We want a ready-to-fly radio-controlled electric motor glider for club flyers who already own a 2.4 GHz transmitter. One person throws it by hand, climbs under power, glides, and comes down on grass with no runway. It needs ailerons, elevator, rudder and throttle. Span is 1600 mm. It should weigh no more than 1 kg with its battery and stall below 8 m/s. It also has to go in a car: nothing longer than 1.2 m when taken apart, with no tools to put it together at the field or change the battery.

Power is 170 W from a 7.4 V lithium pack, with at least two minutes of full throttle per charge. The airframe must take a 4 g pull-up, and the controls must still work in a 20 m/s dive. I want at least 15 degrees each way on ailerons and elevator and 20 on the rudder, with less than one degree of slack in any linkage. A normal grass landing mustn't break the propeller.

Plan on 20,000 a year. Factory cost should stay under $70 with everything aboard except the transmitter and charger, so watch hand work as well as material. How we make it and who supplies what is up to you.

**Design reasoning**

## What the flying asks for

I design for 885 g, or 8.7 N. The wing has about 0.284 m² of area. At an assumed lift coefficient of 1.1 it stalls at √(2 × 8.7 / (1.225 × 0.284 × 1.1)) = 6.7 m/s. That justifies a 201 mm root chord held constant to 250 mm from the centre.

A 4 g pull-up puts 17 N on each wing, acting about 330 mm out. At 20 m/s the dynamic pressure is 245 Pa, which sizes the controls.

## Fitting 1.6 m in a car and landing on grass

| Choice | Alternative | Why it loses |
|---|---|---|
| Two plug-in wings | One-piece wing | 1600 mm long against a 1200 mm limit |
| Folding propeller in the nose | Fixed propeller on a wheeled leg | The belly skid reaches 52 mm below the shaft and the propeller radius is 127 mm, so the leg must reach at least 75 mm below the skid |
| Blown hollow fuselage | Hand-laid glass fibre | Hand work on 20,000 bodies fights the $70 aim |
| Zinc motor bulkhead | Same shape in aluminium | About 30 g lighter; 30 × 280 / 855 moves the balance 10 mm aft and needs ballast |

Folded back 82°, the blades' tips lie about 42 mm from the shaft axis. A blade stopped straight down meets the deeper belly at about 77°, and its tip reaches about 51 mm. A belly skid reaches 52 mm below that axis and takes the landing.

## Carrying the wings through the body

Two straight aluminium tubes, 7 mm outside and 5 mm inside, cross the fuselage. Dihedral starts only 250 mm out, so a straight socket fits in the wing. The main tube reaches 323.5 mm each side and the front one 197.5 mm.

If the main tube carries all the bending, the moment is 17 N × 330 mm = 5.6 N m. Its section modulus is 24.9 mm³, giving 225 MPa against about 276 MPa yield for 6061-T6. A 6 mm tube with the same wall would see 330 MPa. The front tube shares the bending and fixes the wing's angle.

Beyond the tube, a 3 × 4 mm carbon strip takes over. Even with lift spread evenly along the span, the moment there is 2.4 N m, or 300 MPa in the strip alone, against roughly 1000 MPa for pultruded carbon. Strip and main tube overlap by 147 mm, but load passes between them through foam. That needs a proof test.

A nylon latch only stops each wing sliding off. A thumb releases it.

## Getting 170 W into a folding propeller

A bought 1400 rpm/V outrunner gives 0.15 N m at 23 A and drives the 254 mm propeller directly. I estimate about 8 N of thrust, to be tested. A full pack would drive 28 A through the motor, 22% above its rating, so the controller's program must limit the current from the pack to 23 A, which costs some thrust on a fresh pack. That isn't in the model yet: the controller only cuts the motor above 30 A. The structure is loaded at 10 N, for a full pack without that limit.

A slit collet grips the 3.175 mm shaft. The shaft turns so that blade drag tightens the nut. A driver ring carries the nut's load past the plastic hub.

At 10,400 rpm, an estimated 4 g blade centred 65 mm out pulls 0.004 × 0.065 × 1089² = 310 N. Two 2.5 mm hub ears share 19.5 mm² beside the pivot hole: 16 MPa, or about 50 MPa at the hole's edge, against roughly 100 MPa for damp glass-filled nylon; fatigue needs a spin test.

The 1500 mAh pack sits against a front stop, where the glider balances 71 mm behind the leading edge. Moving it 10 mm aft moves the balance about 1 mm.

## Four surfaces, one servo size

I take full dynamic pressure spread evenly over each surface as an upper bound.

| Surface | Needed at 20 m/s | Available continuously |
|---|---|---|
| Each aileron | 0.07 N m | 0.14 N m |
| Elevator | 0.06 N m | 0.14 N m |
| Rudder | 0.10 N m | 0.17 N m |

These come from 9 g servos of 0.15 N m peak, used at 60%, with 14 mm arms. The levers at the surfaces are 21.5 mm, and 26 mm on the rudder.

Rods are 1.5 mm wire. The elevator linkage is longest at 149 mm and buckles at 22 N. Its servo can push 12.6 N at full throw. A 1 mm wire would buckle at 4.4 N.

Each surface turns on three pinned hinges. Play is 0.05 mm at each rod end and 0.1 mm in the hinge: 0.2 / 21.5 gives 0.53°.

## Materials that suit 20,000 a year

| Pieces | Material | Process and its demand on shape |
|---|---|---|
| Wings, tail, control surfaces | EPO foam, 0.033 g/cm³ | Steam-moulded; most pockets open one way, mandrels form the wings' socket bores, thick trailing edges |
| Fuselage | ABS, 1.2 mm | Blow-moulded, then routed; rounded corners |
| Canopy | ABS, 0.6 mm | Vacuum-formed and trimmed |
| Seats, fin foot, tray blocks, canopy fittings, spinner, receiver case and lid | ABS | Injection-moulded; draft |
| Latches, hinges, horns, backplates | PA6 | Injection-moulded |
| Hub, blades | PA6-GF30 | Injection-moulded; the hub's pivot holes drilled in one jig |
| Motor bulkhead | Zinc | Die-cast, drilled and tapped |
| Joiners | Aluminium 6061-T6 | Sawn tube |
| Collet, driver | Aluminium 6061-T6 | Turned; collet slit |
| Pushrods | Stainless steel 420 | Bent wire, rolled thread |
| Tray, former, battery stop | 3 mm plywood | Laser-cut flat profiles |
| Controller and receiver boards | FR4 | Machine-placed components |
| Heat plate | Aluminium 5052-H32 | Stamped |

Motor, servos, battery, clevises, carbon strips, glass-fibre sockets, connectors and screws are bought.

## Wires that let the wings come off

Aileron leads lie in grooves under the wings and meet a Y-lead inside the body. Its sockets draw out through the wing recesses, so each lead is plugged in before its wing slides home. Tail leads run up the boom. The controller hangs under the tray; its motor connectors lift through a window. Air enters by two nose scoops and leaves at the open tail.

## Building through one hatch

The motor and bulkhead go in first, held by four nose screws. Tail servos and wing seats follow. The tray is populated on the bench, lowered in and held by six side screws. Then come the tail, joiners, wings, battery, canopy and propeller. For service the motor comes out once the propeller, nose screws and tray are off. Changing the battery means opening only the canopy, a strap and a plug.

## Check against the request

- **Span 1600 mm:** met, 2 × 800 mm.
- **Owner's 2.4 GHz transmitter:** open; makes differ in protocol, so the buyer must name those the receiver has to speak.
- **Mass under 1 kg:** met at 885 g, provided the foam holds its density.
- **Stall below 8 m/s:** 6.7 m/s calculated; to be tested.
- **Hand launch by one person:** to be tested with the real thrust.
- **Packed length under 1.2 m:** met, 1072 mm.
- **No tools for wings or battery:** met, latches, catch, strap and plug open by hand.
- **7.4 V, 170 W:** met by rating, 7.4 V × 23 A; the propeller's draw is to be measured.
- **Two minutes at full throttle:** the charge suffices, since 80% of 1.5 Ah lasts 2.6 minutes even at 28 A; motor heat is to be tested with the 23 A limit in place, as that is also the motor's rating.
- **4 g pull-up:** joiner and strip pass by calculation; the foam between them is to be tested.
- **Control in a 20 m/s dive:** servo torque is sufficient; hinge pull-out from foam is to be tested.
- **Throws:** met, 20° on ailerons and elevator and 25° on the rudder, for which its servo must turn about 50° each way.
- **Linkage slack under 1°:** not shown yet; 0.53° as drawn leaves 0.17 mm of play for tolerances and the servo's gear lash, which have to be added up.
- **Propeller survives grass landings:** not shown; pointing straight down, a folded blade clears the skid's level by only about 1 mm. A deeper skid must be drawn, then tested.
- **20,000 a year:** the processes suit it; line capacity is to be tested.
- **$70:** not costed; parts and hand work must be priced before release. Blown and foam-moulded bodies, one servo size and flat plywood serve it.

Some weak spots stay open. There is no fuse, as is usual in models of this size, because it would also cut the radio's supply, though a short could set the pack alight. The pack's lead needs a fuse that carries 28 A, or the buyer must agree to none, and that answer isn't in yet. The battery plug is the only switch, and hands are beside the folded blades when the pack is plugged in or unplugged. So the receiver, which sees every stick, still has to be programmed to hold the motor off from the moment it gets power. The pilot will shut the canopy, then arm the motor by holding closed throttle, full right rudder and full down elevator for two seconds. The same with left rudder will disarm it after landing, before the canopy is opened. The canopy catch's hold depends on friction and needs testing.

design.py (build123d, millimetres) builds the pieces and their assembly, and ends with product, the parts list, where each made piece names the folder of its shop programs. Its other words: bodies: what moves as one, the first standing still; joins: how the copies of a body hold; joints: a tree, each at 0 in the pose drawn; stops: copies that meet at the end of a range; loops: pins that close a linkage; cables: drawn only; order: each copy with the way it comes from, and how far; show: about six seconds of the product at work; yearly: how many are made in a year; spec: the ratings, loads, sizes and flows of such a product; drives: what moves each axis; balances: it walks, flies, swims or balances. Part 1 of 3:

FILE: design.py
"""Electric motor glider of 1600 mm span: blown ABS fuselage, plug-in foam wings, folding propeller, four servos.

The airframe is drawn in stations: x out along the left wing, y aft of the spinner's tip, z above the thrust line.
Fittings are drawn about their own pivot or seat."""

import math
from functools import cache

from build123d import *


THRUST_HEIGHT = 62  # thrust line above the floor
DRAFT = 1.0
SIDES = (1, -1)  # left, right
UP_FROM = (Align.CENTER, Align.CENTER, Align.MIN)

# ---- Fuselage
WALL = 1.2  # even from nose to tail, by the parison's wall programme
HULL = [  # station, half width, top, bottom, height of the widest line, fullness
    (41, 21.3, 21.3, -21.3, 0, 2.0),
    (65, 23.8, 33, -33, -1, 2.2),
    (85, 25.3, 41, -38, -2, 2.35),
    (110, 26.8, 48, -41, -3, 2.45),
    (150, 28.5, 56, -42, -3, 2.5),
    (200, 29.5, 60, -42, -3, 2.5),
    (250, 30, 61, -40, -2, 2.5),
    (300, 30, 58, -37.5, 0, 2.5),
    (330, 29.5, 55, -36, 0, 2.5),
    (400, 27.8, 46, -33, 0, 2.5),
    (470, 25, 36, -30, 0, 2.5),
    (550, 21.3, 26, -28, -1, 2.5),
    (650, 17, 17.5, -26, -4, 2.5),
    (750, 14, 13.5, -25, -6, 2.5),
    (800, 12.6, 12.5, -24.5, -6, 2.5),
    (858, 12.4, 12, -24, -6, 2.5),
    (882, 16.7, 12, -23.5, -1, 2.1),
    (936, 16.7, 11, -23, -1, 2.1),
    (962, 9, 8, -21, -4, 2.0),
]
NOSE = HULL[0][0]
NOSE_EDGE, NOSE_BORE = 3, 25  # behind the spinner
TAIL_END, TAIL_END_LEAN = 952, 15  # the open end lets the cooling air out
CANOPY_START, CANOPY_HEADING = (47, 32), -50
CANOPY_EDGE = [(50, 36), (235, 17), (470, 11), (700, 9.5)]  # tangent arcs in side view: radius, turn
CANOPY_SPAN = (44, 350)
CANOPY_WALL, CANOPY_GAP = 0.6, 0.3
HATCH_STEP, HATCH_LIP = 0.7, 5  # the lip that stands inside the canopy
HATCH_EDGE = [*CANOPY_EDGE[:-1], (CANOPY_EDGE[-1][0], 6.5), (HATCH_LIP + 6.5, 70)]  # it turns up at the rear, so that the catch has a square lip
BELLY_SKID = dict(y=232, z=-52, radius=80, half=14, edge=10, blend=3)
TAIL_SKID = dict(corners=[(882, -15), (910, -37.5), (950, -15)], half=5.5, tip=12, edge=4, blend=2)
SCOOP = dict(x=22.5, z=-5, radius=7.3, front=55, mouth=60, rear=82, edge=3, blend=1, cut=24)
LAND_D, LAND_DEPTH, LAND_BLEND = 5.5, 0.7, 4  # flat dimples under the side screws
TRAY_LAND_DEPTH = 1.4  # so that the tray passes the hatch with its blocks on
TRAY_SCREWS = [(98, -17), (141, -17), (212, -17)]
SEAT_SCREWS = [(330, -4), (392, -4)]
TAIL_SCREWS = [(890, -4), (937, -4)]
SCREW_D, SCREW_CLEAR, SCREW_PILOT = 2.2, 2.4, 1.7
NOSE_SCREW_CIRCLE, NOSE_SCREW_D, NOSE_PITCH, NOSE_SCREW_LONG, NOSE_SINK = 34, 2, 0.4, 8, 4  # countersunk, since the hub turns over them
ROUTER_R = 1.5  # inside corners of the routed windows

# ---- Wing
ROOT_LE, WING_TE, WING_BASE = 263, 464, 8
ROOT_CHORD = WING_TE - ROOT_LE
KINK, TIP_START, DIHEDRAL = 250, 655, 1.35
AIRFOIL = [  # share of the chord, top and underside above the base line at the root
    (0, 7, 7), (0.005, 9.3, 5), (0.02, 11.9, 3.2), (0.05, 15, 1.8), (0.1, 18.2, 0.8), (0.2, 21.7, 0.1), (0.3, 22.8, 0),
    (0.4, 22.5, 0), (0.5, 21.1, 0.1), (0.6, 18.8, 0.2), (0.7, 15.7, 0.35), (0.8, 12.1, 0.5), (0.9, 8.2, 0.7), (1, 4.1, 0.9),
]
EDGE = 3.2  # trailing edges of the foam pieces
PANELS = [(25, ROOT_LE, WING_TE, 0), (KINK, ROOT_LE, WING_TE, 0), (TIP_START, 300.5, WING_TE, (TIP_START - KINK) * math.tan(math.radians(DIHEDRAL)))]
WING_TIP = [  # station, leading edge, trailing edge, rise
    PANELS[-1], (678, 305, WING_TE, 12), (700, 313, WING_TE, 16), (720, 323.5, WING_TE, 20.5), (740, 337, WING_TE, 26.5), (760, 356, WING_TE, 33.5),
    (775, 377, WING_TE, 39.5), (785, 396, WING_TE, 44), (792, 415, 462, 47.5), (797, 432, 458, 50), (800, 443, 452, 51.5),
]
RECESS_FLOOR, COLLAR_END, COLLAR_GROW, COLLAR_PLAY, RECESS_DRAFT = 15, 29.5, 3, 0.3, 2
RECESS_LIP = 3
JOINER_D, JOINER_WALL, JOINER_Z, JOINER_PLAY, JOINER_CHAMFER = 7, 1, 20, 0.2, 0.5
SOCKET_D, SOCKET_PLUG = 8, 2
SPIGOT_D, SPIGOT_PLAY, SLEEVE_START = 9.6, 0.2, 1  # the wing seats' spigots in the fuselage's holes
MAIN_JOINER, FRONT_JOINER = (338.5, 326), (308, 200)  # station, outer end of the socket
SOCKET_WINDOWS, SOCKET_WINDOW = (22, 169, 319), (3.4, 17)
SPAR = dict(y=362, inner=176, outer=696, wide=3, high=4, inner_z=-2.7, outer_z=0.4)
LEAD_Y, LEAD_GROOVE, LEAD_DEPTH, LEAD_TURN = 398, 3, 4, 302
LEAD_WINDOW = (391, 421, 9, 20)
LATCH_Y, LATCH_WIDE, LATCH_END, LATCH_ROOM = 369, 18.6, 76, 9
LATCH_ANCHOR, LATCH_THICK, LATCH_TONGUE, LATCH_BARB, LATCH_UP = 50, 2.5, 14, 1.2, 0.2
LATCH_PLAY = 0.4  # behind the barb
LATCH_NOSE, LATCH_LEAD, SILL_CHAMFER = 6, 1.4, 0.8  # the ramp starts so far above the sill that a drooping wing still rides up
LATCH_WINDOW = (LATCH_Y - 9, LATCH_Y + 9, 6.5, 17)
BALANCE_Y, BALANCE_MARK_X, BALANCE_LINE = 334, 106, (177, 202)
GLUE = 0.05

# ---- Control surfaces: ailerons and elevator are drawn about their hinge lines, with y aft and the underside at -SKIN; the rudder is drawn in stations
SKIN, HINGE_GAP, HINGE_BEVEL = 4, 0.25, 2.4
AILERON_Y, AILERON_ENDS, AILERON_GAP, AILERON_TOP = 426, (249, 646), 2, 6.7
AILERON_HINGES, AILERON_STRIP = (290, 448, 606), (272, 623, 16)
AILERON_SERVO_X, AILERON_SERVO_Y, ARM_GROOVE_END = 312, 385.7, 351
STRIP_WIDE, STRIP_HIGH = 1.5, 3
TAIL_Z, TAIL_PAD, ELEVATOR_Y, TAIL_SPAR_Y, TAIL_STRIP_HALF, ELEVATOR_STRIP_Y = 10, 6.5, 954, 923.5, 202.5, 11.4
TAILPLANE = [  # station, leading edge, half thickness
    (0, 862, 5.8), (45, 862, 5.8), (90, 862, 5.8), (130, 862, 5.8), (160, 865.5, 5.7), (180, 872, 5.5), (200, 884, 5.2),
    (215, 899, 4.8), (228, 917, 4.3), (236, 932, 3.6), (241, 945, 2.6),
]
ELEVATOR_TE = [(26, 34), (100, 33), (145, 31), (195, 28.3), (222, 30), (240, 36)]
ELEVATOR_TIP = [(240, 36), (245, 36), (246.5, 30), (245, 14), (241.5, 0)]
ELEVATOR_NOTCH = (13, 16)
ELEVATOR_HINGES = (-187, 30.5, 187)
RUDDER_Y, RUDDER_LEAN = 965, 17.5  # the hinge line at the tailplane's height
FIN = [  # height, leading edge, half thickness
    (8, 833, 9), (25, 843, 9), (50, 858, 9), (85, 879, 8.8), (120, 900, 8.3), (145, 918, 7.8), (165, 937, 7.2), (178, 956, 6.5),
    (186, 977, 5.8), (191, 997, 4.8), (193.5, 1012, 3.4),
]
RUDDER = [  # height, trailing edge, half thickness
    (-29, 1027, 4.5), (-26.5, 1033, 6.3), (-20, 1036, 7.6), (-5, 1037, 8), (30, 1038, 8), (75, 1042, 7.9), (108, 1048, 7.6), (143, 1058, 7),
    (168, 1068, 6.3), (181, 1072, 5.6), (188, 1071, 4.8), (192, 1067, 3.4),
]
RUDDER_NOTCH = (977, -1, 21)  # room for the elevator's bridge
RUDDER_HINGES = (45, 100, 155)
RUDDER_HORN_Z = -15
TAIL_SERVO_Z, TAIL_SERVO_SEAT, ELEVATOR_SERVO_Y, RUDDER_SERVO_Y, PAD_SLOPE = -6.5, 13, 807, 838, 35
TAIL_SEAT_FRONT, TAIL_RIM = 861, 2
POST_X, POST_Y, POST_BOTTOM, POST_PLAY = 16, 6, -8, 0.15  # the fin foot's posts
FOOT_BLADE, FOOT_TOP, FOOT_RIB = 1.8, 46, (12, 2, 16)

# ---- Hinges, horns and linkages
HINGE_PIN, HINGE_WIDE, HINGE_EYE, HINGE_LEAF, HINGE_DEEP, HINGE_BAR = 1.5, 6, 2, 2, 3, 10
HINGE_FORE, HINGE_FORK, HINGE_AFT, PIN_PRESS, HINGE_PLAY = 15, 8, 9.5, 0.04, 0.1
HORN_BASE, HORN_PLATE, HORN_BLADE, HORN_HIGH = (14, 18), 1.5, 1.6, 25.5
HORN_HOLES, HORN_HOLE_Y = (13.5, 17.5, 22), -3
LINK_PLAY = 0.05  # at each end of a pushrod; with the hinge's play a surface is free by half a degree
HORN_LAND, HORN_MOUTH = 0.5, 1.9  # the holes flare both ways, so that a pin can lean in them without play
HORN_POSTS, HORN_POST_D, BACKPLATE = (3.2, 15.2), 4.6, 1.2
HORN_SQUEEZE = 0.3  # of the foam, under the horn and under its backplate
AILERON_HORN_Y, ELEVATOR_HORN_Y, RUDDER_HORN_Y = 6, 4, 6.5
ROD_D, ROD_THREAD, ROD_BEND, ROD_TIP, ROD_IN_CLEVIS = 1.5, 1.6, 1.5, 3, 6
CLEVIS_LONG, CLEVIS_BARREL, CLEVIS_D, CLEVIS_ARM, CLEVIS_SLOT, CLEVIS_HIGH, CLEVIS_PIN = 26, 9, 5, 1.5, 3, 3.2, 1.5
KEEPER_Y, KEEPER_LONG, KEEPER_WALL, KEEPER_GRIP = -7, 3, 0.6, 0.15

# ---- Servo of the 9 g class, about its shaft; z = 0 is the underside of its lugs
SERVO_CASE, SERVO_OFFSET, SERVO_BELOW, SERVO_ABOVE, SERVO_TOWER = (12, 23), 5.7, 16.5, 6.5, 10.5
SERVO_LUGS, SERVO_LUG_THICK, SERVO_HOLES, SERVO_SPLINE = 32, 2.2, 28, 4.8
ARM_Z, ARM_THICK, ARM_LONG, ARM_HOLE_D = 15.25, 1.5, 14, ROD_D + LINK_PLAY
ROD_STEP = ARM_THICK / 2 + ROD_BEND  # from the middle of the arm to the line of the pushrod

# ---- Propeller: 10 x 6 inch, folding
PROP_RADIUS, PROP_PITCH, PROP_ANGLE = 127, 152, 28
PIVOT_R, PIVOT_Y, ROOT_EYE, ROOT_WIDE, CHEEK, BLADE_PIN, ROOT_PLAY = 24.5, 35, 3.5, 6, 2.5, 3, 0.3
BLADE = [  # radius, chord, thickness, station of the chord's middle, share of the full twist
    (29, 5.4, 3.2, 35, 0), (33, 10, 3.4, 34, 0.55), (38, 20, 3.3, 32, 0.9), (44, 25, 3.1, 31, 1), (54, 24.5, 2.8, 30.8, 1), (68, 22, 2.4, 30.8, 1),
    (84, 18.5, 2, 31, 1), (100, 14.5, 1.7, 31.2, 1), (114, 10, 1.4, 31.5, 1), (PROP_RADIUS, 4.5, 1.1, 32, 1),
]
BLADE_EDGE = 0.85
SPINNER = [(0, 0), (3, 1.5), (5.8, 5), (9, 10), (14, 20), (17, 28), (18.5, 33)]  # radius, station
SPINNER_WALL, SPINNER_SCREW_R, SPINNER_SEAT = 1.4, 12.5, 29
HUB_R, HUB_FRONT, HUB_REAR, HUB_WALL = SPINNER[-1][0], SPINNER[-1][1], 38.5, 2

# ---- Motor of size 2212, with its collet and bulkhead
MOTOR_D, MOTOR_LONG, MOTOR_SHAFT, MOTOR_SHAFT_OUT, MOTOR_HOLES = 27.7, 30, 3.175, 14, (16, 19)
BULKHEAD_D, BULKHEAD_THICK, BULKHEAD_EDGE, BULKHEAD_THREAD, BULKHEAD_BORE, MOTOR_SINK = 38.4, 3, 0.8, 8, 7.4, 6.8
CUP_WALL, CUP_DEEP, GUARD_LONG, GUARD_FROM, LEAD_NOTCH = 2.4, 18, 31, 6, (12, 10)
MOTOR_FACE = NOSE + WALL + BULKHEAD_THICK
STEM_D, STEM_PITCH, STEM_TIP, STEM_THREAD_END = 5, 0.8, 20.5, 29.5  # right-handed: the shaft turns anticlockwise from the front, so the blades' drag tightens the nut
CONE_FRONT, CONE_REAR, CONE_ANGLE, SLIT, SLIT_DEPTH = 35.5, 41.5, 10, 0.6, 9
DRIVER_D, DRIVER_FRONT, DRIVER_REAR, DRIVER_SLEEVE = 13, 35, 39.3, 7.5
HUB_SEAT = 29  # face under the propeller washer

# ---- Equipment inside
PLY, BLOCK_HIGH, BLOCK_WIDE, BLOCK_LONG, BLOCK_KEY, BLOCK_PLAY = 3, 7, 10, 9, 1.6, 0.04
TRAY_Z = TRAY_SCREWS[0][1] + BLOCK_HIGH / 2
TRAY_TOP = TRAY_Z + PLY
TRAY_FRONT, TRAY_REAR, TRAY_HALF = 77, 253, (19, 21.5)
TRAY_WINDOW = (11.5, 105, 152)  # half width, front, rear: the motor's connectors are drawn up through it
GRIP_X, GRIP_Y, POWER_D, PHASE_D = 16, 196, 3.6, 3  # the notches that grip the controller's battery leads; leads of 14 and 16 AWG
FORMER_Y, STOP_Y, STOP_WIDE, STOP_HIGH, STOP_TAB = 246, 80, 24, 12, 14
SEAT_PLATE, SEAT_THREAD = 1.8, 7
WALL_PLAY = 0.3  # for the scatter of the blown wall
BATTERY = (35, 75, 16)  # 2S 1500 mAh pack
BATTERY_Y = STOP_Y + PLY + BATTERY[1] / 2
STRAP_Y, STRAP_WIDE, STRAP_THICK = 113, 16, 1
TAPE = 1
ESC_BOARD, ESC_THICK, ESC_Y = (24, 66), 1.6, 193  # 30 A speed controller, behind the pack
FET_Y, FET_HIGH, PAD_THICK, HEAT_PLATE, PLATE_Y, SLEEVE, SLEEVE_LONG = -19.5, 1.0, 1.5, (22, 38, 1), -7.5, 0.3, 40
RECEIVER_BOARD, RECEIVER_Y, CASE_WALL, BOARD_THICK = (26, 38), 231, 1.2, 1.0
CASE_HIGH, CASE_LEDGE = 9, 2
PIN_PITCH, HEADER_PITCH, HEADER_Y, CHANNELS = 2.54, 3.81, 13.5, 4
PLUG = (2.6, 8, 14)  # three-pin servo plug


# ---- Curves and sections

def slope_of(degrees):
    return math.tan(math.radians(degrees))


def row_at(table, s):
    """The values at s on curves that pass through the table's rows and never overshoot them."""
    rates = [[(v - u) / (b[0] - a[0]) for u, v in zip(a[1:], b[1:])] for a, b in zip(table, table[1:])]
    slopes = [rates[0], *([2 * p * q / (p + q) if p * q > 0 else 0 for p, q in zip(a, b)] for a, b in zip(rates, rates[1:])), rates[-1]]
    k = max(0, min(len(table) - 2, sum(row[0] <= s for row in table) - 1))
    h = table[k + 1][0] - table[k][0]
    t = (s - table[k][0]) / h
    return [(1 + 2 * t) * (1 - t) ** 2 * a + t * (1 - t) ** 2 * h * p + t * t * (3 - 2 * t) * b + t * t * (t - 1) * h * q
            for a, b, p, q in zip(table[k][1:], table[k + 1][1:], slopes[k], slopes[k + 1])]


def evenly(table, count):
    """A table's rows at even steps from its first to its last."""
    first, last = table[0][0], table[-1][0]
    return [(s, *row_at(table, s)) for s in (first + (last - first) * k / count for k in range(count + 1))]


def shifted(points, by):
    """A run of points in a plane, moved square to itself; positive is to its left."""
    out = []
    for k, (u, v) in enumerate(points):
        (u0, v0), (u1, v1) = points[max(k - 1, 0)], points[min(k + 1, len(points) - 1)]
        run = math.hypot(u1 - u0, v1 - v0)
        out.append((u - by * (v1 - v0) / run, v + by * (u1 - u0) / run))
    return out


def polygon(plane, corners):
    """A sketch on a plane, of straight sides."""
    with BuildSketch(plane) as sketch:
        with BuildLine():
            Polyline(*corners, close=True)
        make_face()
    return sketch.sketch


def window(plane, u0, u1, v0, v1, radius=0):
    """A rectangle on a plane, from its limits."""
    with BuildSketch(plane) as sketch:
        with Locations(((u0 + u1) / 2, (v0 + v1) / 2)):
            RectangleRounded(u1 - u0, v1 - v0, radius) if radius else Rectangle(u1 - u0, v1 - v0)
    return sketch.sketch


def pocket(x0, x1, y0, y1, floor, depth=16, draft=DRAFT):
    """A moulded pocket that opens downward from its floor."""
    with BuildPart() as tool:
        extrude(window(Plane.XY.offset(floor), x0, x1, y0, y1), -depth, taper=-draft)
    return tool.part


def on_side(place, side):
    """A place on the left (side 1), or its twin on the right (side -1)."""
    plane = Plane(place)
    flip = lambda v: Vector(side * v.X, v.Y, v.Z)
    return Location(Plane(flip(plane.origin), side * flip(plane.x_dir), flip(plane.z_dir)))


# ---- Places
LIFT = Pos(0, 0, THRUST_HEIGHT)
AILERON_AT = Pos(KINK, AILERON_Y, WING_BASE + 0.5 + SKIN) * Rot(0, -DIHEDRAL, 0) * Pos(-KINK, 0, 0)
ELEVATOR_AT = Pos(0, ELEVATOR_Y, TAIL_Z)
ROD_OUT = ARM_Z + ROD_STEP
TAIL_ROD_X = TAIL_SERVO_SEAT + ARM_Z - ROD_STEP


def rudder_line(z):
    return RUDDER_Y + (z - TAIL_Z) * slope_of(RUDDER_LEAN)


RUDDER_AXIS = Vector(0, slope_of(RUDDER_LEAN), 1).normalized()
RUDDER_HINGES_AT = [Location(Plane((0, rudder_line(z), z), RUDDER_AXIS, (-1, 0, 0))) for z in RUDDER_HINGES]
# A horn's place: its origin at the front of its seat, y aft, z out of the foam. On a left surface it points down.
AILERON_HORN_AT = Pos(AILERON_SERVO_X + ROD_OUT, AILERON_HORN_Y, -SKIN) * Rot(0, 180, 0)
ELEVATOR_HORN_AT = Pos(-TAIL_ROD_X, ELEVATOR_HORN_Y, -SKIN) * Rot(0, 180, 0)
RUDDER_HORN_FRONT = rudder_line(RUDDER_HORN_Z) + RUDDER_HORN_Y
RUDDER_ROD_RISE = math.degrees(math.atan2(RUDDER_HORN_Z - TAIL_SERVO_Z + ARM_LONG, RUDDER_HORN_FRONT - RUDDER_SERVO_Y))
RUDDER_HORN_AT = Pos(SKIN, RUDDER_HORN_FRONT, RUDDER_HORN_Z) * Rot(RUDDER_ROD_RISE, 0, 0) * Rot(0, 90, 0)
# A servo's place: its shaft along z, its case off the shaft along its own -y: ahead in the wing, aft in the tail.
AILERON_SERVO_AT = AILERON_AT * Pos(AILERON_SERVO_X, AILERON_SERVO_Y - AILERON_Y, SERVO_CASE[0] / 2 - SKIN - 0.4) * Rot(0, 90, 0)
ELEVATOR_SERVO_AT = Location(Plane((-TAIL_SERVO_SEAT, ELEVATOR_SERVO_Y, TAIL_SERVO_Z), (0, 0, -1), (-1, 0, 0)))
RUDDER_SERVO_AT = Location(Plane((TAIL_SERVO_SEAT, RUDDER_SERVO_Y, TAIL_SERVO_Z), (0, 0, 1), (1, 0, 0)))
PROP_AT = Rot(0, PROP_ANGLE, 0)


# ---- Fuselage and canopy

def hull_width(y, z, inset=0.0):
    """Half the fuselage's width at a station and height."""
    half, top, bottom, mid, n = row_at(HULL, y)
    high = (top - mid if z > mid else mid - bottom) - inset
    return (half - inset) * max(1 - (abs(z - mid) / high) ** n, 0) ** (1 / n)


def land_x(y, z):
    """The floor of the dimple under a side screw."""
    return round(hull_width(y, z) - (TRAY_LAND_DEPTH if (y, z) in TRAY_SCREWS else LAND_DEPTH), 1)


def hull_section(y, inset=0.0):
    """The fuselage's section; its two halves meet at the mould's parting line."""
    half, top, bottom, mid, n = row_at(HULL, y)
    rates = [(b - a) / 2 for a, b in zip(row_at(HULL, y - 1), row_at(HULL, y + 1))]
    half, top, bottom = (v + way * inset * math.hypot(1, r) for v, r, way in zip((half, top, bottom), rates, (-1, -1, 1)))
    points = []
    for k in range(13):
        across, up = math.sin(k * math.pi / 12), math.cos(k * math.pi / 12)
        full = (abs(across) ** n + abs(up) ** n) ** (1 / n)
        points.append((round(half * across / full, 6), y, mid + (top - mid if up > 0 else mid - bottom) * up / full))
    ways = [Vector(way * half * math.pi / 12, 0, 0) for way in SIDES]
    other = [(-x, y, z) for x, y, z in points[::-1]]
    return Face(Wire([Edge.make_spline(p, w, parameters=list(range(13)), scale=False) for p, w in ((points, ways), (other, ways[::-1]))]))


@cache
def hull(inset, front, rear):
    """The fuselage's body between two stations, so far inside its skin."""
    count = round((rear - front) / 11)
    with BuildPart() as body:
        loft([hull_section(front + (rear - front) * k / count, inset) for k in range(count + 1)])
    return body.part


def canopy_arcs(by, edge=CANOPY_EDGE):
    """The canopy's edge in side view, moved up square to itself: (start, end, centre) of each arc."""
    (y, z), heading, arcs = CANOPY_START, math.radians(CANOPY_HEADING), []
    for radius, turn in edge:
        centre = (y - radius * math.sin(heading), z + radius * math.cos(heading))
        on = lambda r, a: (centre[0] + r * math.sin(a), centre[1] - r * math.cos(a))
        after = heading + math.radians(turn)
        arcs.append((on(radius - by, heading), on(radius - by, after), centre))
        (y, z), heading = on(radius, after), after
    return arcs


def above_canopy_edge(by, edge=CANOPY_EDGE):
    """Side view of all that lies above the canopy's edge."""
    arcs = canopy_arcs(by, edge)
    front, rear = arcs[0][0], arcs[-1][1]
    with BuildSketch(Plane.YZ.offset(-40)) as side:
        with BuildLine():
            for start, end, centre in arcs:
                RadiusArc(start, end, -math.dist(start, centre))
            Polyline(rear, (rear[0], 80), (front[0], 80), front)
        make_face()
    return side.sketch


def root_section(x, grow):
    """The wing's root section, grown all round: the collar, and the recess that it plugs into."""
    curve = shifted(airfoil(ROOT_LE, WING_TE - COLLAR_GROW, 0), -grow)
    middle = (WING_TE - COLLAR_GROW + EDGE / 2 + grow, (curve[0][1] + curve[-1][1]) / 2)
    with BuildSketch(Plane.YZ.offset(x)) as sketch:
        with BuildLine():
            Spline(*curve)
            ThreePointArc(curve[-1], middle, curve[0])
        make_face()
    return sketch.sketch


def root_plug(floor, mouth, grow, edge=0.0):
    """The collar or its recess; edge rounds it at the floor."""
    rows = [(floor, -edge), (floor + 0.3 * edge, -0.3 * edge), (floor + edge, 0)] if edge else [(floor, 0)]
    with BuildPart() as plug:
        loft([root_section(x, grow + less + (x - RECESS_FLOOR) * slope_of(RECESS_DRAFT)) for x, less in (*rows, (mouth, 0))], ruled=True)
    return plug.part


def belly_skid(inset):
    s = BELLY_SKID
    with BuildPart() as skid:
        with BuildSketch(Plane.YZ):
            with Locations((s["y"], s["z"] + s["radius"])):
                Circle(s["radius"] - inset)
        extrude(amount=s["half"] - inset, both=True)
        fillet(skid.edges().filter_by(GeomType.CIRCLE), s["edge"] - inset)
        split(bisect_by=Plane.XY.offset(-28), keep=Keep.BOTTOM)
    return skid.part


def tail_skid(inset):
    s = TAIL_SKID
    with BuildPart() as skid:
        with BuildSketch(Plane.YZ) as side:
            add(polygon(Plane.XY, s["corners"]))
            fillet(side.vertices().sort_by(Axis.Y)[0], s["tip"])
            if inset:
                offset(amount=-inset)
        extrude(amount=s["half"] - inset, both=True)
        fillet([e for f in skid.faces().filter_by(Axis.X) for e in f.edges().sort_by(Axis.Z)[:-1]], s["edge"] - inset)
    return skid.part


def scoop(inset):
    s = SCOOP
    with BuildPart() as blister:
        with Locations(Location((s["x"], (s["front"] + s["rear"]) / 2, s["z"]), (90, 0, 0)) * Rot(0, 0, 180)):
            Cylinder(s["radius"] - inset, s["rear"] - s["front"] - 2 * inset)
        fillet(blister.edges().filter_by(GeomType.CIRCLE), s["edge"] - inset)
    return blister.part


def dimple(blend):
    deep = 3.6
    rim = (LAND_D / 2 + math.sqrt(blend ** 2 - (blend - deep) ** 2), deep)
    with BuildPart() as dish:
        with BuildSketch(Plane.XZ):
            with BuildLine():
                Polyline(rim, (0, deep), (0, 0), (LAND_D / 2, 0))
                RadiusArc((LAND_D / 2, 0), rim, -blend)
            make_face()
        revolve(axis=Axis.Z)
    return dish.part


def both_sides(shape):
    return [shape, shape.mirror(Plane.YZ)]


TAIL_SERVOS = ((1, RUDDER_SERVO_Y), (-1, ELEVATOR_SERVO_Y))


def side_plane(side, x):
    """Side view, at x on the left (side 1) or on the right."""
    return Plane.YZ.offset(side * x)


@cache
def blown(wall):
    """The fuselage as it is blown: its outside (wall 0), or the room in it."""
    with BuildPart() as body:
        add(hull(wall, NOSE + NOSE_EDGE, HULL[-1][0] - wall))
        # the nose's rounded edge
        radius, turns = NOSE_EDGE - wall, [math.radians(a) for a in (25, 45, 65, 90)]
        loft([hull_section(NOSE + NOSE_EDGE - radius * round(math.cos(a) / math.cos(turns[0]), 6), wall + radius * (1 - math.sin(a))) for a in turns])
        # the step on which the canopy lies flush; inside, the wall flows over it in two halves
        for below, share in ((0.9 * wall, 0.5), (0.25 * wall, 1)) if wall else ((0, 1),):
            extrude(above_canopy_edge(-below), 80, dir=(1, 0, 0), mode=Mode.SUBTRACT)
            add(hull(wall + share * HATCH_STEP, CANOPY_SPAN[0] + wall + 1, CANOPY_SPAN[1]))
        for blister, blend in ((belly_skid(wall), BELLY_SKID["blend"]), (tail_skid(wall), TAIL_SKID["blend"]), *((s, SCOOP["blend"]) for s in both_sides(scoop(wall)))):
            add(blister)
            fillet(body.edges(Select.NEW), blend + wall)
        for recess in both_sides(root_plug(RECESS_FLOOR - wall, 34, COLLAR_GROW + COLLAR_PLAY + wall, 1.15 * wall)):
            add(recess, mode=Mode.SUBTRACT)
            fillet(body.edges(Select.NEW), RECESS_LIP - wall)
        with Locations(*(Location((side * (land_x(y, z) - wall), y, z), (0, side * 90, 90 - side * 90)) for y, z in SIDE_HOLES for side in SIDES)):
            add(dimple(LAND_BLEND + wall), mode=Mode.SUBTRACT)
        for side, shaft in TAIL_SERVOS:  # flat pads for the tail servos
            y, long, high = shaft + SERVO_OFFSET, SERVO_LUGS / 2 + 1 - wall / 2, SERVO_CASE[0] / 2 + 1.5 - wall / 2
            pad = window(side_plane(side, TAIL_SERVO_SEAT - wall), y - long, y + long, TAIL_SERVO_Z - high, TAIL_SERVO_Z + high, 3 - wall / 2)
            extrude(pad, -4 * side, taper=-PAD_SLOPE)
    return body.part


def side_windows(servo_y):
    """Routed windows in one side: (front, rear, bottom, top)."""
    y, long, high = servo_y + SERVO_OFFSET, SERVO_CASE[1] / 2 + 0.3, SERVO_CASE[0] / 2 + 0.5
    return [LATCH_WINDOW, LEAD_WINDOW, (y - long, y + long, TAIL_SERVO_Z - high, TAIL_SERVO_Z + high)]


SIDE_HOLES = TRAY_SCREWS + SEAT_SCREWS + TAIL_SCREWS
JOINER_HOLES, JOINER_HOLE_D = [(y, JOINER_Z) for y, _ in (MAIN_JOINER, FRONT_JOINER)], SPIGOT_D + SPIGOT_PLAY


def on_nose_circle(*angles):
    return [tuple(round(NOSE_SCREW_CIRCLE / 2 * f(math.radians(a)), 3) for f in (math.cos, math.sin)) for a in angles]


NOSE_SCREWS, NOSE_PEGS = on_nose_circle(45, 135, 225, 315), on_nose_circle(0, 180)


def tail_cut():
    """Side view of what is routed off the boom's end, for the tail seat and the air outlet."""
    end = lambda z: TAIL_END + z * slope_of(TAIL_END_LEAN)
    with BuildSketch(Plane.YZ.offset(-30)) as cut:
        add(polygon(Plane.XY, [(TAIL_SEAT_FRONT, 30), (TAIL_SEAT_FRONT, TAIL_RIM), (end(TAIL_RIM), TAIL_RIM), (end(-40), -40), (980, -40), (980, 30)]))
        fillet(cut.vertices().group_by(Axis.X)[0].sort_by(Axis.Y)[0], 3)
    return cut.sketch


@cache
def make_fuselage():
    with BuildPart() as fuselage:
        add(blown(0))
        add(blown(WALL), mode=Mode.SUBTRACT)
        extrude(above_canopy_edge(HATCH_LIP, HATCH_EDGE), 80, dir=(1, 0, 0), mode=Mode.SUBTRACT)
        extrude(tail_cut(), 60, dir=(1, 0, 0), mode=Mode.SUBTRACT)
        for side, shaft in TAIL_SERVOS:
            with BuildSketch(side_plane(side, 9)):
                add([window(Plane.XY, *limits, ROUTER_R) for limits in side_windows(shaft)])
                with Locations(*SIDE_HOLES):
                    Circle(SCREW_CLEAR / 2)
                with Locations(*JOINER_HOLES):
                    Circle(JOINER_HOLE_D / 2)
            extrude(amount=side * 25, mode=Mode.SUBTRACT)
            mouth = window(side_plane(side, SCOOP["cut"]), SCOOP["mouth"] - 6, SCOOP["mouth"], SCOOP["z"] - 12, SCOOP["z"] + 12)
            extrude(mouth, side * 10, mode=Mode.SUBTRACT)
        with BuildSketch(Plane.XZ.offset(1 - NOSE)):
            Circle(NOSE_BORE / 2)
            with Locations(*NOSE_PEGS):
                Circle(SCREW_CLEAR / 2)
        extrude(amount=-1.5 - WALL, mode=Mode.SUBTRACT)
        with Locations(Plane.XZ.offset(-NOSE)), Locations(*NOSE_SCREWS):
            CounterSinkHole(SCREW_CLEAR / 2, NOSE_SINK / 2, WALL + 0.5, 90)
    return fuselage.part


@cache
def make_canopy():
    with BuildPart() as canopy:
        add(hull(0, *CANOPY_SPAN))
        add(hull(CANOPY_WALL, *CANOPY_SPAN), mode=Mode.SUBTRACT)
        extrude(above_canopy_edge(CANOPY_GAP), 80, dir=(1, 0, 0), mode=Mode.INTERSECT)
        extrude(window(Plane.XY.offset(rear_lip()[1]), *tab_slot_limits(), ROUTER_R), 10, mode=Mode.SUBTRACT)  # for the catch's tab
    return canopy.part


# ---- Foam pieces

def airfoil(front, rear, rise):
    """Points of a wing section, from the trailing edge forward over the top and back underneath."""
    k = max((rear - front) / ROOT_CHORD, 0.16)
    top = [(front + f * (rear - front), WING_BASE + rise + k * up + (1 - k) * EDGE * f) for f, up, _ in AIRFOIL]
    under = [(front + f * (rear - front), WING_BASE + rise + k * down) for f, _, down in AIRFOIL]
    return top[::-1] + under[1:]


def foil_face(points, corners=()):
    """A section through points in space. All sections of a loft share their spacing, so that its lines run true."""
    count = len(points) // 2
    shares = [row[0] for row in AIRFOIL] if count == len(AIRFOIL) - 1 else [row[0] for row in TAIL_FOIL]
    run = [math.sqrt(f) * 0.3 + f * 0.7 for f in shares]
    curve = Edge.make_spline(points, parameters=[1 - s for s in run[::-1]] + [1 + s for s in run[1:]])
    ends = [points[-1], *corners, points[0]]
    return Face(Wire([curve, *(Edge.make_line(a, b) for a, b in zip(ends, ends[1:]))]))


def wing_section(x, front, rear, rise):
    return foil_face([(x, y, z) for y, z in airfoil(front, rear, rise)])


TAIL_FOIL = [(0, 0), (0.015, 0.27), (0.07, 0.58), (0.2, 0.88), (0.4, 1), (0.7, 0.9), (1, 0.7)]  # share of the chord and of the thickness


def tail_section(place, front, hinge, half, full=0.0):
    """A symmetric section that ends in a vee at its hinge line; place turns (station, thickness) into a point."""
    rear = hinge - HINGE_BEVEL
    side = [(front + f * (rear - front), half * (t + full * (1 - t) * (f > 0.4))) for f, t in TAIL_FOIL]
    return foil_face([place(y, t) for y, t in side[::-1]] + [place(y, -t) for y, t in side[1:]], [place(hinge - HINGE_GAP, 0)])


@cache
def hinge_pocket():
    """The I-shaped pocket for both leaves of a hinge, and the notch for its knuckle."""
    bar, leaf, fork, eye = HINGE_BAR / 2 + GLUE, HINGE_LEAF / 2 + GLUE, HINGE_WIDE / 2 + 0.3, HINGE_EYE + 0.8
    with BuildPart() as tool:
        for limits in ((-bar, bar, -HINGE_FORE - leaf, -HINGE_FORE + leaf), (-leaf, leaf, -HINGE_FORE, HINGE_AFT),
                       (-bar, bar, HINGE_AFT - leaf, HINGE_AFT + leaf), (-fork, fork, -HINGE_FORK - GLUE, 0)):
            add(pocket(*limits, GLUE, 12))
        add(pocket(-fork, fork, -eye, eye, 10, 22))
    return tool.part


def horn_seats():
    """About a horn's place: the pad between horn and backplate, the recesses for both, and the holes for the posts."""
    half, long = HORN_BASE[0] / 2 + 0.3, HORN_BASE[1] + 0.3
    with BuildPart() as pad:
        extrude(window(Plane.XY.offset(-SKIN), -half - 0.7, half + 0.7, -0.6, long + 0.7, 3), SKIN + HORN_SQUEEZE, both=True, taper=3)
    with BuildPart() as outer:
        extrude(window(Plane.XY.offset(HORN_SQUEEZE), -half, half, -0.3, long, 2.3), 8, taper=-3)
    with BuildPart() as inner:
        extrude(window(Plane.XY.offset(-2 * SKIN - HORN_SQUEEZE), -half, half, -0.3, long, 2.3), -8, taper=-3)
    with BuildPart() as holes:
        with Locations(*((0, y, -SKIN) for y in HORN_POSTS)):
            Cone(HORN_POST_D / 2 + 0.1, HORN_POST_D / 2 + 0.3, 2 * SKIN + 2)
    return pad.part, outer.part, inner.part, holes.part


def strip_slot(x0, x1, y, bottom):
    return pocket(x0 - 0.3, x1 + 0.3, y - STRIP_WIDE / 2 - GLUE, y + STRIP_WIDE / 2 + GLUE, bottom + STRIP_HIGH + GLUE, 8)


SPAR_LONG = SPAR["outer"] - SPAR["inner"]
SPAR_RISE = math.degrees(math.atan2(SPAR["outer_z"] - SPAR["inner_z"], SPAR_LONG))
SPAR_AT = AILERON_AT * Pos(SPAR["inner"], SPAR["y"] - AILERON_Y, SPAR["inner_z"]) * Rot(0, -SPAR_RISE, 0) * Pos(SPAR_LONG / 2, 0, 0)


@cache
def wing_pockets():
    """All that is moulded into the wing's underside."""
    thick, long = SERVO_CASE
    y, floor, x = AILERON_SERVO_Y - AILERON_Y, thick - SKIN - 0.4 + GLUE, AILERON_SERVO_X
    middle, lead = y - SERVO_OFFSET, LEAD_Y - AILERON_Y
    outer_panel = [
        pocket(x - SERVO_BELOW - 0.2, x + SERVO_ABOVE + 0.5, middle - long / 2 - 0.2, middle + long / 2 + 0.2, floor, 16, 2),
        pocket(x - 0.1, x + SERVO_LUG_THICK + 0.2, SPAR["y"] - AILERON_Y, middle + SERVO_LUGS / 2 + 0.3, floor, 16, 2),
        pocket(x + SERVO_ABOVE, x + ROD_OUT + 2.5, y - 9, y + 8, floor, 16, 2),
        pocket(x + ROD_OUT, ARM_GROOVE_END, y - 2.3, y + 2.3, 3.5, 12, 2),  # for the driver, to the arm's screw
        pocket(LEAD_TURN - LEAD_GROOVE / 2, LEAD_TURN + LEAD_GROOVE / 2, middle, lead + LEAD_GROOVE / 2 - 0.1, LEAD_DEPTH - SKIN + 0.5, 10, 2),
        *(Pos(h, 0, 0) * hinge_pocket() for h in AILERON_HINGES),
    ]
    wide, across = SOCKET_WINDOW
    with BuildPart() as marks:  # balance marks
        with BuildSketch(Plane.XY.offset(WING_BASE + 0.7)):
            with Locations((BALANCE_MARK_X, BALANCE_Y)):
                Circle(7.5)
                Circle(6.3, mode=Mode.SUBTRACT)
                Rectangle(13.5, 1.2)
                Rectangle(1.2, 13.5)
            add(window(Plane.XY, *BALANCE_LINE, BALANCE_Y - 0.6, BALANCE_Y + 0.6))
        extrude(amount=-3)
    return [
        *(AILERON_AT * p for p in outer_panel),
        SPAR_AT * pocket(-SPAR_LONG / 2 - 0.3, SPAR_LONG / 2 + 0.3, -SPAR["wide"] / 2 - GLUE, SPAR["wide"] / 2 + GLUE, SPAR["high"] + GLUE, 14),
        pocket(10, LEAD_TURN + LEAD_GROOVE / 2 - 0.2, LEAD_Y - LEAD_GROOVE / 2, LEAD_Y + LEAD_GROOVE / 2, WING_BASE + LEAD_DEPTH + 2, 14),
        pocket(10, 23, LEAD_Y - 5, LEAD_Y + 11, WING_BASE + 10),
        pocket(10, LATCH_END + 0.2, LATCH_Y - LATCH_WIDE / 2 - 0.2, LATCH_Y + LATCH_WIDE / 2 + 0.2, WING_BASE + LATCH_ROOM + GLUE),
        # the saddles that carry the main socket's mandrel in the mould
        *(pocket(w - wide / 2, w + wide / 2, MAIN_JOINER[0] - across / 2, MAIN_JOINER[0] + across / 2, JOINER_Z - 1, 18) for w in SOCKET_WINDOWS),
        *marks.part.solids(),
    ]


def socket_pin_hole():
    """Where the mould's upper half holds the main socket's mandrel down."""
    with BuildPart() as hole:
        with Locations((SOCKET_WINDOWS[-1], MAIN_JOINER[0], JOINER_Z + 9)):
            Cone(1.6, 2.0, 14)
    return hole.part


def socket_bores(start=0):
    """The sockets are glued into these, from the root."""
    with BuildPart() as bores:
        for y, end in (MAIN_JOINER, FRONT_JOINER):
            with Locations(across_x(start, y, JOINER_Z)):
                Cylinder(SOCKET_D / 2 + GLUE, end - start, align=UP_FROM)
    return bores.part.solids()


def aileron_room():
    reach, top = 60, HINGE_BEVEL - HINGE_GAP
    side = [(-HINGE_GAP, 0), (-HINGE_GAP - 2 * top, 2 * AILERON_TOP), (reach, 2 * AILERON_TOP), (reach, -2 * SKIN), (-HINGE_GAP - 2 * top, -2 * SKIN)]
    with BuildPart() as room:
        extrude(polygon(Plane.YZ.offset(AILERON_ENDS[0] - AILERON_GAP), side), AILERON_ENDS[1] - AILERON_ENDS[0] + 2 * AILERON_GAP, dir=(1, 0, 0))
    return AILERON_AT * room.part


@cache
def wing_skin():
    with BuildPart() as wing:
        loft([wing_section(*row) for row in PANELS], ruled=True)
        loft([wing_section(*row) for row in WING_TIP])
        add(root_plug(RECESS_FLOOR, COLLAR_END, COLLAR_GROW))
        add(aileron_room(), mode=Mode.SUBTRACT)
    return wing.part


@cache
def make_left_wing():
    with BuildPart() as wing:
        add(wing_skin())
        add([*wing_pockets(), socket_pin_hole()], mode=Mode.SUBTRACT)
        add(socket_bores(), mode=Mode.SUBTRACT)
    return wing.part


def make_right_wing():
    with BuildPart() as wing:
        add(make_left_wing().mirror(Plane.YZ))
    return wing.part


AILERON_STRIP_Z = -SKIN + 0.3


def aileron_pockets():
    _, outer, _, holes = horn_seats()
    return [strip_slot(*AILERON_STRIP, AILERON_STRIP_Z), *(Pos(h, 0, 0) * hinge_pocket() for h in AILERON_HINGES), AILERON_HORN_AT * outer, AILERON_HORN_AT * holes]


@cache
def make_left_aileron():
    chord, low = WING_TE - AILERON_Y, AIRFOIL[-1][2] - 0.5 - SKIN
    side = [(HINGE_GAP, 0), (HINGE_BEVEL, -SKIN + 0.1), (chord, low), (chord, low + EDGE), (HINGE_BEVEL, AILERON_TOP)]
    pad, _, inner, _ = horn_seats()
    with BuildPart() as aileron:
        extrude(polygon(Plane.YZ.offset(AILERON_ENDS[0]), side), AILERON_ENDS[1] - AILERON_ENDS[0], dir=(1, 0, 0))
        add(AILERON_HORN_AT * pad)
        add([*aileron_pockets(), AILERON_HORN_AT * inner], mode=Mode.SUBTRACT)
    return aileron.part


def make_right_aileron():
    with BuildPart() as aileron:
        add(make_left_aileron().mirror(Plane.YZ))
    return aileron.part


TAIL_SPAR_Z, ELEVATOR_STRIP_Z = -5.2, -3.3


def tailplane_pockets():
    """About the elevator's hinge line."""
    posts = [pocket(-POST_X / 2 - POST_PLAY, POST_X / 2 + POST_PLAY, y - ELEVATOR_Y - POST_Y / 2 - POST_PLAY, y - ELEVATOR_Y + POST_Y / 2 + POST_PLAY, TAIL_PAD + 1) for y, _ in TAIL_SCREWS]
    return [strip_slot(-TAIL_STRIP_HALF, TAIL_STRIP_HALF, TAIL_SPAR_Y - ELEVATOR_Y, TAIL_SPAR_Z), *(Pos(h, 0, 0) * hinge_pocket() for h in ELEVATOR_HINGES), *posts]


@cache
def make_tailplane():
    rows = [(-x, *rest) for x, *rest in TAILPLANE[:0:-1]] + TAILPLANE
    front = TAILPLANE[0][1] - ELEVATOR_Y
    with BuildPart() as tailplane:
        loft([tail_section(lambda y, t: (x, y, t), edge - ELEVATOR_Y, 0, half) for x, edge, half in rows])
        # flat pads for the seat below and the fin above
        extrude(window(Plane.XY.offset(-TAIL_PAD), -14, 14, front + 12, -8, 4), TAIL_PAD - 1, taper=-5)
        extrude(window(Plane.XY.offset(TAIL_PAD), -9, 9, front + 8, -6, 4), 1 - TAIL_PAD, taper=-5)
        add(tailplane_pockets(), mode=Mode.SUBTRACT)
    return tailplane.part


def elevator_pockets():
    _, outer, _, holes = horn_seats()
    return [strip_slot(-TAIL_STRIP_HALF, TAIL_STRIP_HALF, ELEVATOR_STRIP_Y, ELEVATOR_STRIP_Z), *(Pos(h, 0, 0) * hinge_pocket() for h in ELEVATOR_HINGES), ELEVATOR_HORN_AT * holes]


@cache
def make_elevator():
    chord = ELEVATOR_TE[-1][1] + 2
    side = [(HINGE_GAP, 0), (HINGE_BEVEL, -SKIN + 0.1), (chord, -EDGE / 2 + 0.1), (chord, EDGE / 2 - 0.1), (HINGE_BEVEL, SKIN - 0.1)]
    with BuildPart() as elevator:
        with BuildSketch():
            with BuildLine():
                Polyline((0, 0), (0, ELEVATOR_NOTCH[1]), ELEVATOR_NOTCH, ELEVATOR_TE[0])
                Spline(*ELEVATOR_TE)
                Spline(*ELEVATOR_TIP)
                Line(ELEVATOR_TIP[-1], (0, 0))
            make_face()
            mirror(about=Plane.YZ)
        extrude(amount=SKIN + 1, both=True)
        extrude(polygon(Plane.YZ, side), 260, both=True, mode=Mode.INTERSECT)
        add(ELEVATOR_HORN_AT * horn_seats()[0])
        add(elevator_pockets(), mode=Mode.SUBTRACT)
    return elevator.part


FOOT_BASE = TAIL_Z + TAIL_PAD


def foot_outline(grow=0.0):
    """Side view of the fin foot's blade."""
    (front, _), (rear, _) = TAIL_SCREWS
    half = POST_Y / 2 + grow
    return [(front - half, FOOT_BASE), (rear + half, FOOT_BASE), (rear + half - 1, FOOT_TOP + grow), (front - half + 1, FOOT_TOP + grow)]


def foot_pocket():
    """The fin's pocket for its foot's blade and ribs; it opens downward."""
    (front, _), (rear, _), (top_rear, top), (top_front, _) = foot_outline(0.2)
    half, (wide, thick, high), base = FOOT_BLADE / 2 + GLUE, FOOT_RIB, Plane.XY.offset(FOOT_BASE)
    with BuildPart() as tool:
        loft([window(base, -half - 0.3, half + 0.3, front, rear), window(Plane.XY.offset(top), -half, half, top_front, top_rear)], ruled=True)
        for y, _ in TAIL_SCREWS:
            loft([window(base, -wide / 2 - 0.2, wide / 2 + 0.2, y - thick / 2 - 0.3, y + thick / 2 + 0.3),
                  window(base.offset(high + 1), -half + 0.1, half - 0.1, y - thick / 2 - GLUE, y + thick / 2 + GLUE)], ruled=True)
    return tool.part


def fin_pockets():
    return [at * hinge_pocket() for at in RUDDER_HINGES_AT]


@cache
def make_fin():
    base, boom = FOOT_BASE, HULL[-4][2] + 0.4
    below = [(820, boom), (TAIL_SEAT_FRONT - 1, boom), (TAIL_SEAT_FRONT + 5, base), (ELEVATOR_Y - 4, base), (ELEVATOR_Y + 26, base + 9), (ELEVATOR_Y + 26, 0), (820, 0)]
    with BuildPart() as fin:
        loft([tail_section(lambda y, t: (t, y, z), edge, rudder_line(z), half, 0.65) for z, edge, half in FIN])
        extrude(polygon(Plane.YZ, below), 15, both=True, mode=Mode.SUBTRACT)
        add([*fin_pockets(), foot_pocket()], mode=Mode.SUBTRACT)
    return fin.part


def rudder_section(z, edge, half):
    nose, tail = rudder_line(z), min(half, EDGE / 2 + 0.5)
    return polygon(Plane.XY.offset(z), [(0, nose + HINGE_GAP), (half, nose + HINGE_BEVEL + 0.5), (tail, edge), (-tail, edge), (-half, nose + HINGE_BEVEL + 0.5)])


def rudder_pockets():
    _, outer, _, holes = horn_seats()
    return [*fin_pockets(), RUDDER_HORN_AT * outer, RUDDER_HORN_AT * holes]


@cache
def make_rudder():
    rear, low, high = RUDDER_NOTCH
    with BuildPart() as rudder:
        loft([rudder_section(*row) for row in RUDDER])
        extrude(window(Plane.YZ, rear - 40, rear, low, high, 3), 12, both=True, taper=-2, mode=Mode.SUBTRACT)
        add([*rudder_pockets(), RUDDER_HORN_AT * horn_seats()[2]], mode=Mode.SUBTRACT)
    return rudder.part


# ---- Propeller

BLADE_SECTIONS = evenly(BLADE, 28)


def blade_chord(radius, chord, thick, station, share):
    """A blade section's middle, the way to its leading edge, and the way of its thickness, which is that of the mould's pull."""
    twist = share * math.atan(PROP_PITCH / (2 * math.pi * radius))
    return Vector(radius - PIVOT_R, station - PIVOT_Y, 0), Vector(0, -math.sin(twist), math.cos(twist)), Vector(0, -1 / math.cos(twist), 0)


def blade_section(radius, chord, thick, station, share):
    middle, lead, front = blade_chord(radius, chord, thick, station, share)
    fuller = [(f, max(t if f <= 0.4 else {0.7: 0.75}.get(f, 0), BLADE_EDGE / thick * (f > 0.4))) for f, t in TAIL_FOIL]
    point = lambda f, t: middle + lead * chord * (0.5 - f) + front * t * thick / 2
    return foil_face([point(f, t) for f, t in fuller[::-1]] + [point(f, -t) for f, t in fuller[1:]])


@cache
def make_blade():
    """About its pivot: x outward, y aft, the leading edge toward +z. The square heel stops it when it is open."""
    with BuildPart() as blade:
        with BuildSketch():
            Circle(ROOT_EYE)
            add(polygon(Plane.XY, [(-ROOT_EYE, 0), (-ROOT_EYE, -ROOT_EYE), (1, -ROOT_EYE), (6, -2.2), (6, 2.2), (1, ROOT_EYE - 0.2)]))
        extrude(amount=ROOT_WIDE / 2, both=True)
        loft([blade_section(*row) for row in BLADE_SECTIONS])
        Cylinder(BLADE_PIN / 2 + 0.1, 2 * ROOT_WIDE, mode=Mode.SUBTRACT)
    return blade.part


def spinner_cone(inset):
    curve = shifted(SPINNER, inset)
    curve = [(0, inset * 1.2), *curve[1:-1], (SPINNER[-1][0] - inset, SPINNER[-1][1])]
    with BuildPart() as cone:
        with BuildSketch():
            with BuildLine():
                Spline(*curve, tangents=[(1, 0), (0.25, 1)], tangent_scalars=(0.8, 1))
                Polyline(curve[-1], (0, curve[-1][1]), curve[0])
            make_face()
        revolve(axis=Axis.Y)
    return cone.part


def along_y(y, x=0.0, z=0.0):
    """A place at a station whose z points aft."""
    return Location((x, y, z), (-90, 0, 0))


def spinner_wells():
    with BuildPart() as wells:
        with Locations(*(along_y(SPINNER_SEAT - 24, z=s * SPINNER_SCREW_R) for s in SIDES)):
            Cone(2.7, 2.3, 24, align=UP_FROM)
    return wells.part

def spinner_room():
    """The inside, less the two screw bosses and their webs."""
    with BuildPart() as room:
        add(spinner_cone(SPINNER_WALL))
        with Locations(*(along_y(HUB_FRONT - 28, z=s * SPINNER_SCREW_R) for s in SIDES)):
            Cone(3.9, 3.4, 28, align=UP_FROM, mode=Mode.SUBTRACT)
        with Locations(*((0, HUB_FRONT - 14, s * (SPINNER_SCREW_R + 4)) for s in SIDES)):
            Box(2.4, 28, 4, mode=Mode.SUBTRACT)
    return room.part


@cache
def make_spinner():
    with BuildPart() as spinner:
        add(spinner_cone(0))
        add([spinner_room(), spinner_wells()], mode=Mode.SUBTRACT)
        with Locations(*(along_y(SPINNER_SEAT - 1, z=s * SPINNER_SCREW_R) for s in SIDES)):
            Cylinder(SCREW_CLEAR / 2, 6, align=UP_FROM, mode=Mode.SUBTRACT)
    return spinner.part


@cache
def make_hub():
    """The spinner's backplate and the yoke, in one."""
    slot, deep, stop = (ROOT_WIDE + ROOT_PLAY) / 2, HUB_REAR - HUB_FRONT, PIVOT_R - ROOT_EYE
    with BuildPart() as hub:
        with Locations(along_y(HUB_FRONT)):
            Cone(HUB_R, HUB_R - 0.1, deep, align=UP_FROM)
        with Locations(along_y(HUB_FRONT + HUB_WALL)):
            Cone(HUB_R - HUB_WALL, HUB_R - HUB_WALL + 0.1, deep, align=UP_FROM, mode=Mode.SUBTRACT)
            Cone(DRIVER_D / 2 + HUB_WALL, DRIVER_D / 2 + HUB_WALL - 0.1, deep - HUB_WALL, align=UP_FROM)
        with Locations(*(along_y(HUB_FRONT + 1, z=s * SPINNER_SCREW_R) for s in SIDES)):
            Cone(2.5, 2.4, deep - 1, align=UP_FROM)
        with Locations(*((0, HUB_FRONT + 1, s * (SPINNER_SCREW_R + 0.3)) for s in SIDES)):
            Box(1.6, deep - 1.5, 9.5, align=(Align.CENTER, Align.MIN, Align.CENTER))
        with Locations(along_y(HUB_SEAT)):
            Cone(5.6, 5.8, HUB_FRONT - HUB_SEAT, align=UP_FROM)
        for s in SIDES:
            # cheeks, ribs that carry their pull to the boss, and the wall that stops the blade's heel
            with BuildSketch(Plane.XY.offset(s * slot)):
                add(window(Plane.XY, -PIVOT_R, PIVOT_R, HUB_FRONT, HUB_REAR))
                with Locations((PIVOT_R, PIVOT_Y), (-PIVOT_R, PIVOT_Y)):
                    Circle(ROOT_EYE)
            extrude(amount=s * CHEEK)
            extrude(window(Plane.XY, *sorted((s * (HUB_R + 0.3), s * stop)), PIVOT_Y - ROOT_EYE, HUB_FRONT + 0.3), slot + CHEEK, both=True)
            extrude(window(Plane.XY, *sorted((s * (HUB_R - 1), s * (stop - 0.3))), HUB_FRONT, PIVOT_Y), slot, both=True)
        with Locations(along_y(DRIVER_FRONT)):
            Cylinder(DRIVER_D / 2 - 0.04, deep, align=UP_FROM, mode=Mode.SUBTRACT)
        with Locations(along_y(HUB_SEAT - 1)):
            Cylinder(DRIVER_SLEEVE / 2 + 0.1, 12, align=UP_FROM, mode=Mode.SUBTRACT)
        with Locations(*(along_y(HUB_FRONT, z=s * SPINNER_SCREW_R) for s in SIDES)):
            Cylinder(SCREW_PILOT / 2, deep, align=UP_FROM, mode=Mode.SUBTRACT)
        with Locations((PIVOT_R, PIVOT_Y, 0), (-PIVOT_R, PIVOT_Y, 0)):
            Cylinder(BLADE_PIN / 2 + 0.05, 20, mode=Mode.SUBTRACT)
    return hub.part


def cone_radius(y):
    return STEM_D / 2 + (y - CONE_FRONT) * slope_of(CONE_ANGLE)


SHAFT_END = MOTOR_FACE - MOTOR_SHAFT_OUT
COLLET_BORE, COLLET_PILOT, DRIVER_BORE, STEM_CHAMFER = 3.2, 2.8, 5.2, 0.6
COLLET_STEP, COLLET_FLOOR = SHAFT_END + 0.1, SHAFT_END - 0.6


def make_collet():
    """The shaft's chamfered end stops on the step in its bore, which leaves 2.5 between hub and nose.
    The nut draws its slit cone into the driver, which closes it on the shaft."""
    bore, pilot = COLLET_BORE / 2, COLLET_PILOT / 2
    side = [(0, STEM_TIP), (STEM_D / 2 - STEM_CHAMFER, STEM_TIP), (STEM_D / 2, STEM_TIP + STEM_CHAMFER), (STEM_D / 2, CONE_FRONT), (cone_radius(CONE_REAR), CONE_REAR),
            (bore + 0.3, CONE_REAR), (bore, CONE_REAR - 0.3), (bore, COLLET_STEP), (pilot, COLLET_STEP), (pilot, COLLET_FLOOR), (0, COLLET_FLOOR - pilot / slope_of(59))]
    with BuildPart() as collet:
        revolve(polygon(Plane.XY, side), Axis.Y)
        with Locations((0, CONE_REAR, 0)):
            Box(12, 2 * SLIT_DEPTH, SLIT, mode=Mode.SUBTRACT)
    return collet.part


DRIVER_CONE_START = CONE_FRONT + (DRIVER_BORE - STEM_D) / 2 / slope_of(CONE_ANGLE)


def make_driver():
    """Its knurled rim is pressed into the hub; its sleeve carries the nut's load past the plastic."""
    r, sleeve, edge = DRIVER_D / 2, DRIVER_SLEEVE / 2, 0.3
    side = [(DRIVER_BORE / 2, HUB_SEAT), (sleeve - edge, HUB_SEAT), (sleeve, HUB_SEAT + edge), (sleeve, DRIVER_FRONT), (r - edge, DRIVER_FRONT), (r, DRIVER_FRONT + edge),
            (r, DRIVER_REAR - edge), (r - edge, DRIVER_REAR), (cone_radius(DRIVER_REAR), DRIVER_REAR), (DRIVER_BORE / 2, DRIVER_CONE_START)]
    with BuildPart() as driver:
        revolve(polygon(Plane.XY, side), Axis.Y)
    return driver.part


def motor_holes():
    """The crossed pairs of a 2212 motor's mounting face."""
    return [(span / 2 * math.cos(math.radians(a)), span / 2 * math.sin(math.radians(a))) for span, first in zip(MOTOR_HOLES, (45, 135)) for a in (first, first + 180)]


def lead_notch():
    """The motor's leads leave the cup here. It is open to the front."""
    wide, deep = LEAD_NOTCH
    with BuildPart() as notch:
        extrude(window(Plane.XY.offset(deep), -wide / 2, wide / 2, MOTOR_D / 2 + 1.5, BULKHEAD_D, 1), -deep - 2, taper=-2)
    return notch.part


def motor_screw_holes():
    """Countersunk, to keep the heads away from the driver."""
    clear = 1.7
    with BuildPart() as holes:
        with Locations(*motor_holes()):
            Cone(MOTOR_SINK / 2, clear, MOTOR_SINK / 2 - clear, align=UP_FROM)
            Cone(clear + 0.15, clear, BULKHEAD_THICK, align=UP_FROM)
    return holes.part.solids()


def make_motor_bulkhead():
    """A zinc cup: z = 0 lies against the inside of the nose, where two pegs clock it, and y points down. Its long lower wall keeps the
    leads off the bell; it draws heat from the motor, and with its 50 g the glider balances on its marks."""
    r, wall = BULKHEAD_D / 2, GUARD_LONG - BULKHEAD_THICK
    side = [(0, 0), (r - BULKHEAD_EDGE, 0), (r, BULKHEAD_EDGE), (r - wall * slope_of(0.7), GUARD_LONG), (r - CUP_WALL + wall * slope_of(1.2), GUARD_LONG), (r - CUP_WALL, BULKHEAD_THICK), (0, BULKHEAD_THICK)]
    open_top = [(-BULKHEAD_D, CUP_DEEP), (GUARD_FROM - 5, CUP_DEEP), (GUARD_FROM, GUARD_LONG), (GUARD_FROM, GUARD_LONG + 1), (-BULKHEAD_D, GUARD_LONG + 1)]
    with BuildPart() as bulkhead:
        with BuildSketch(Plane.XZ) as section:
            add(polygon(Plane.XY, side))
            fillet([v for v in section.vertices() if v.X > 1 and abs(v.Y - BULKHEAD_THICK) < 0.01], 0.6)
        revolve(axis=Axis.Z)
        extrude(polygon(Plane.YZ, open_top), BULKHEAD_D, both=True, mode=Mode.SUBTRACT)
        with Locations(*((x, y, BULKHEAD_THICK) for x, y in NOSE_SCREWS)):
            Cone(2.1, 1.7, CUP_DEEP - BULKHEAD_THICK, align=UP_FROM)
        with Locations(*((x, y, 0.3 - WALL) for x, y in NOSE_PEGS)):
            Cone(SCREW_CLEAR / 2 - 0.3, SCREW_CLEAR / 2 - 0.1, WALL - 0.3, align=UP_FROM)
        add(lead_notch(), mode=Mode.SUBTRACT)
        Cone(BULKHEAD_BORE / 2, BULKHEAD_BORE / 2 + 0.2, BULKHEAD_THICK, align=UP_FROM, mode=Mode.SUBTRACT)
        with PolarLocations(9.8, 4):  # cooling air
            Cone(2.2, 2.4, BULKHEAD_THICK, align=UP_FROM, mode=Mode.SUBTRACT)
        add(motor_screw_holes(), mode=Mode.SUBTRACT)
        with Locations(*NOSE_SCREWS):
            Cylinder(NOSE_SCREW_D / 2, BULKHEAD_THREAD, align=UP_FROM, mode=Mode.SUBTRACT)
            Cylinder((NOSE_SCREW_D - NOSE_PITCH) / 2, BULKHEAD_THREAD + 1.2, align=UP_FROM, mode=Mode.SUBTRACT)
    return bulkhead.part


# ---- Hinges, horns and linkages

def across_x(x=0.0, y=0.0, z=0.0):
    """A place whose z points to the left."""
    return Location((x, y, z), (0, 90, 0))
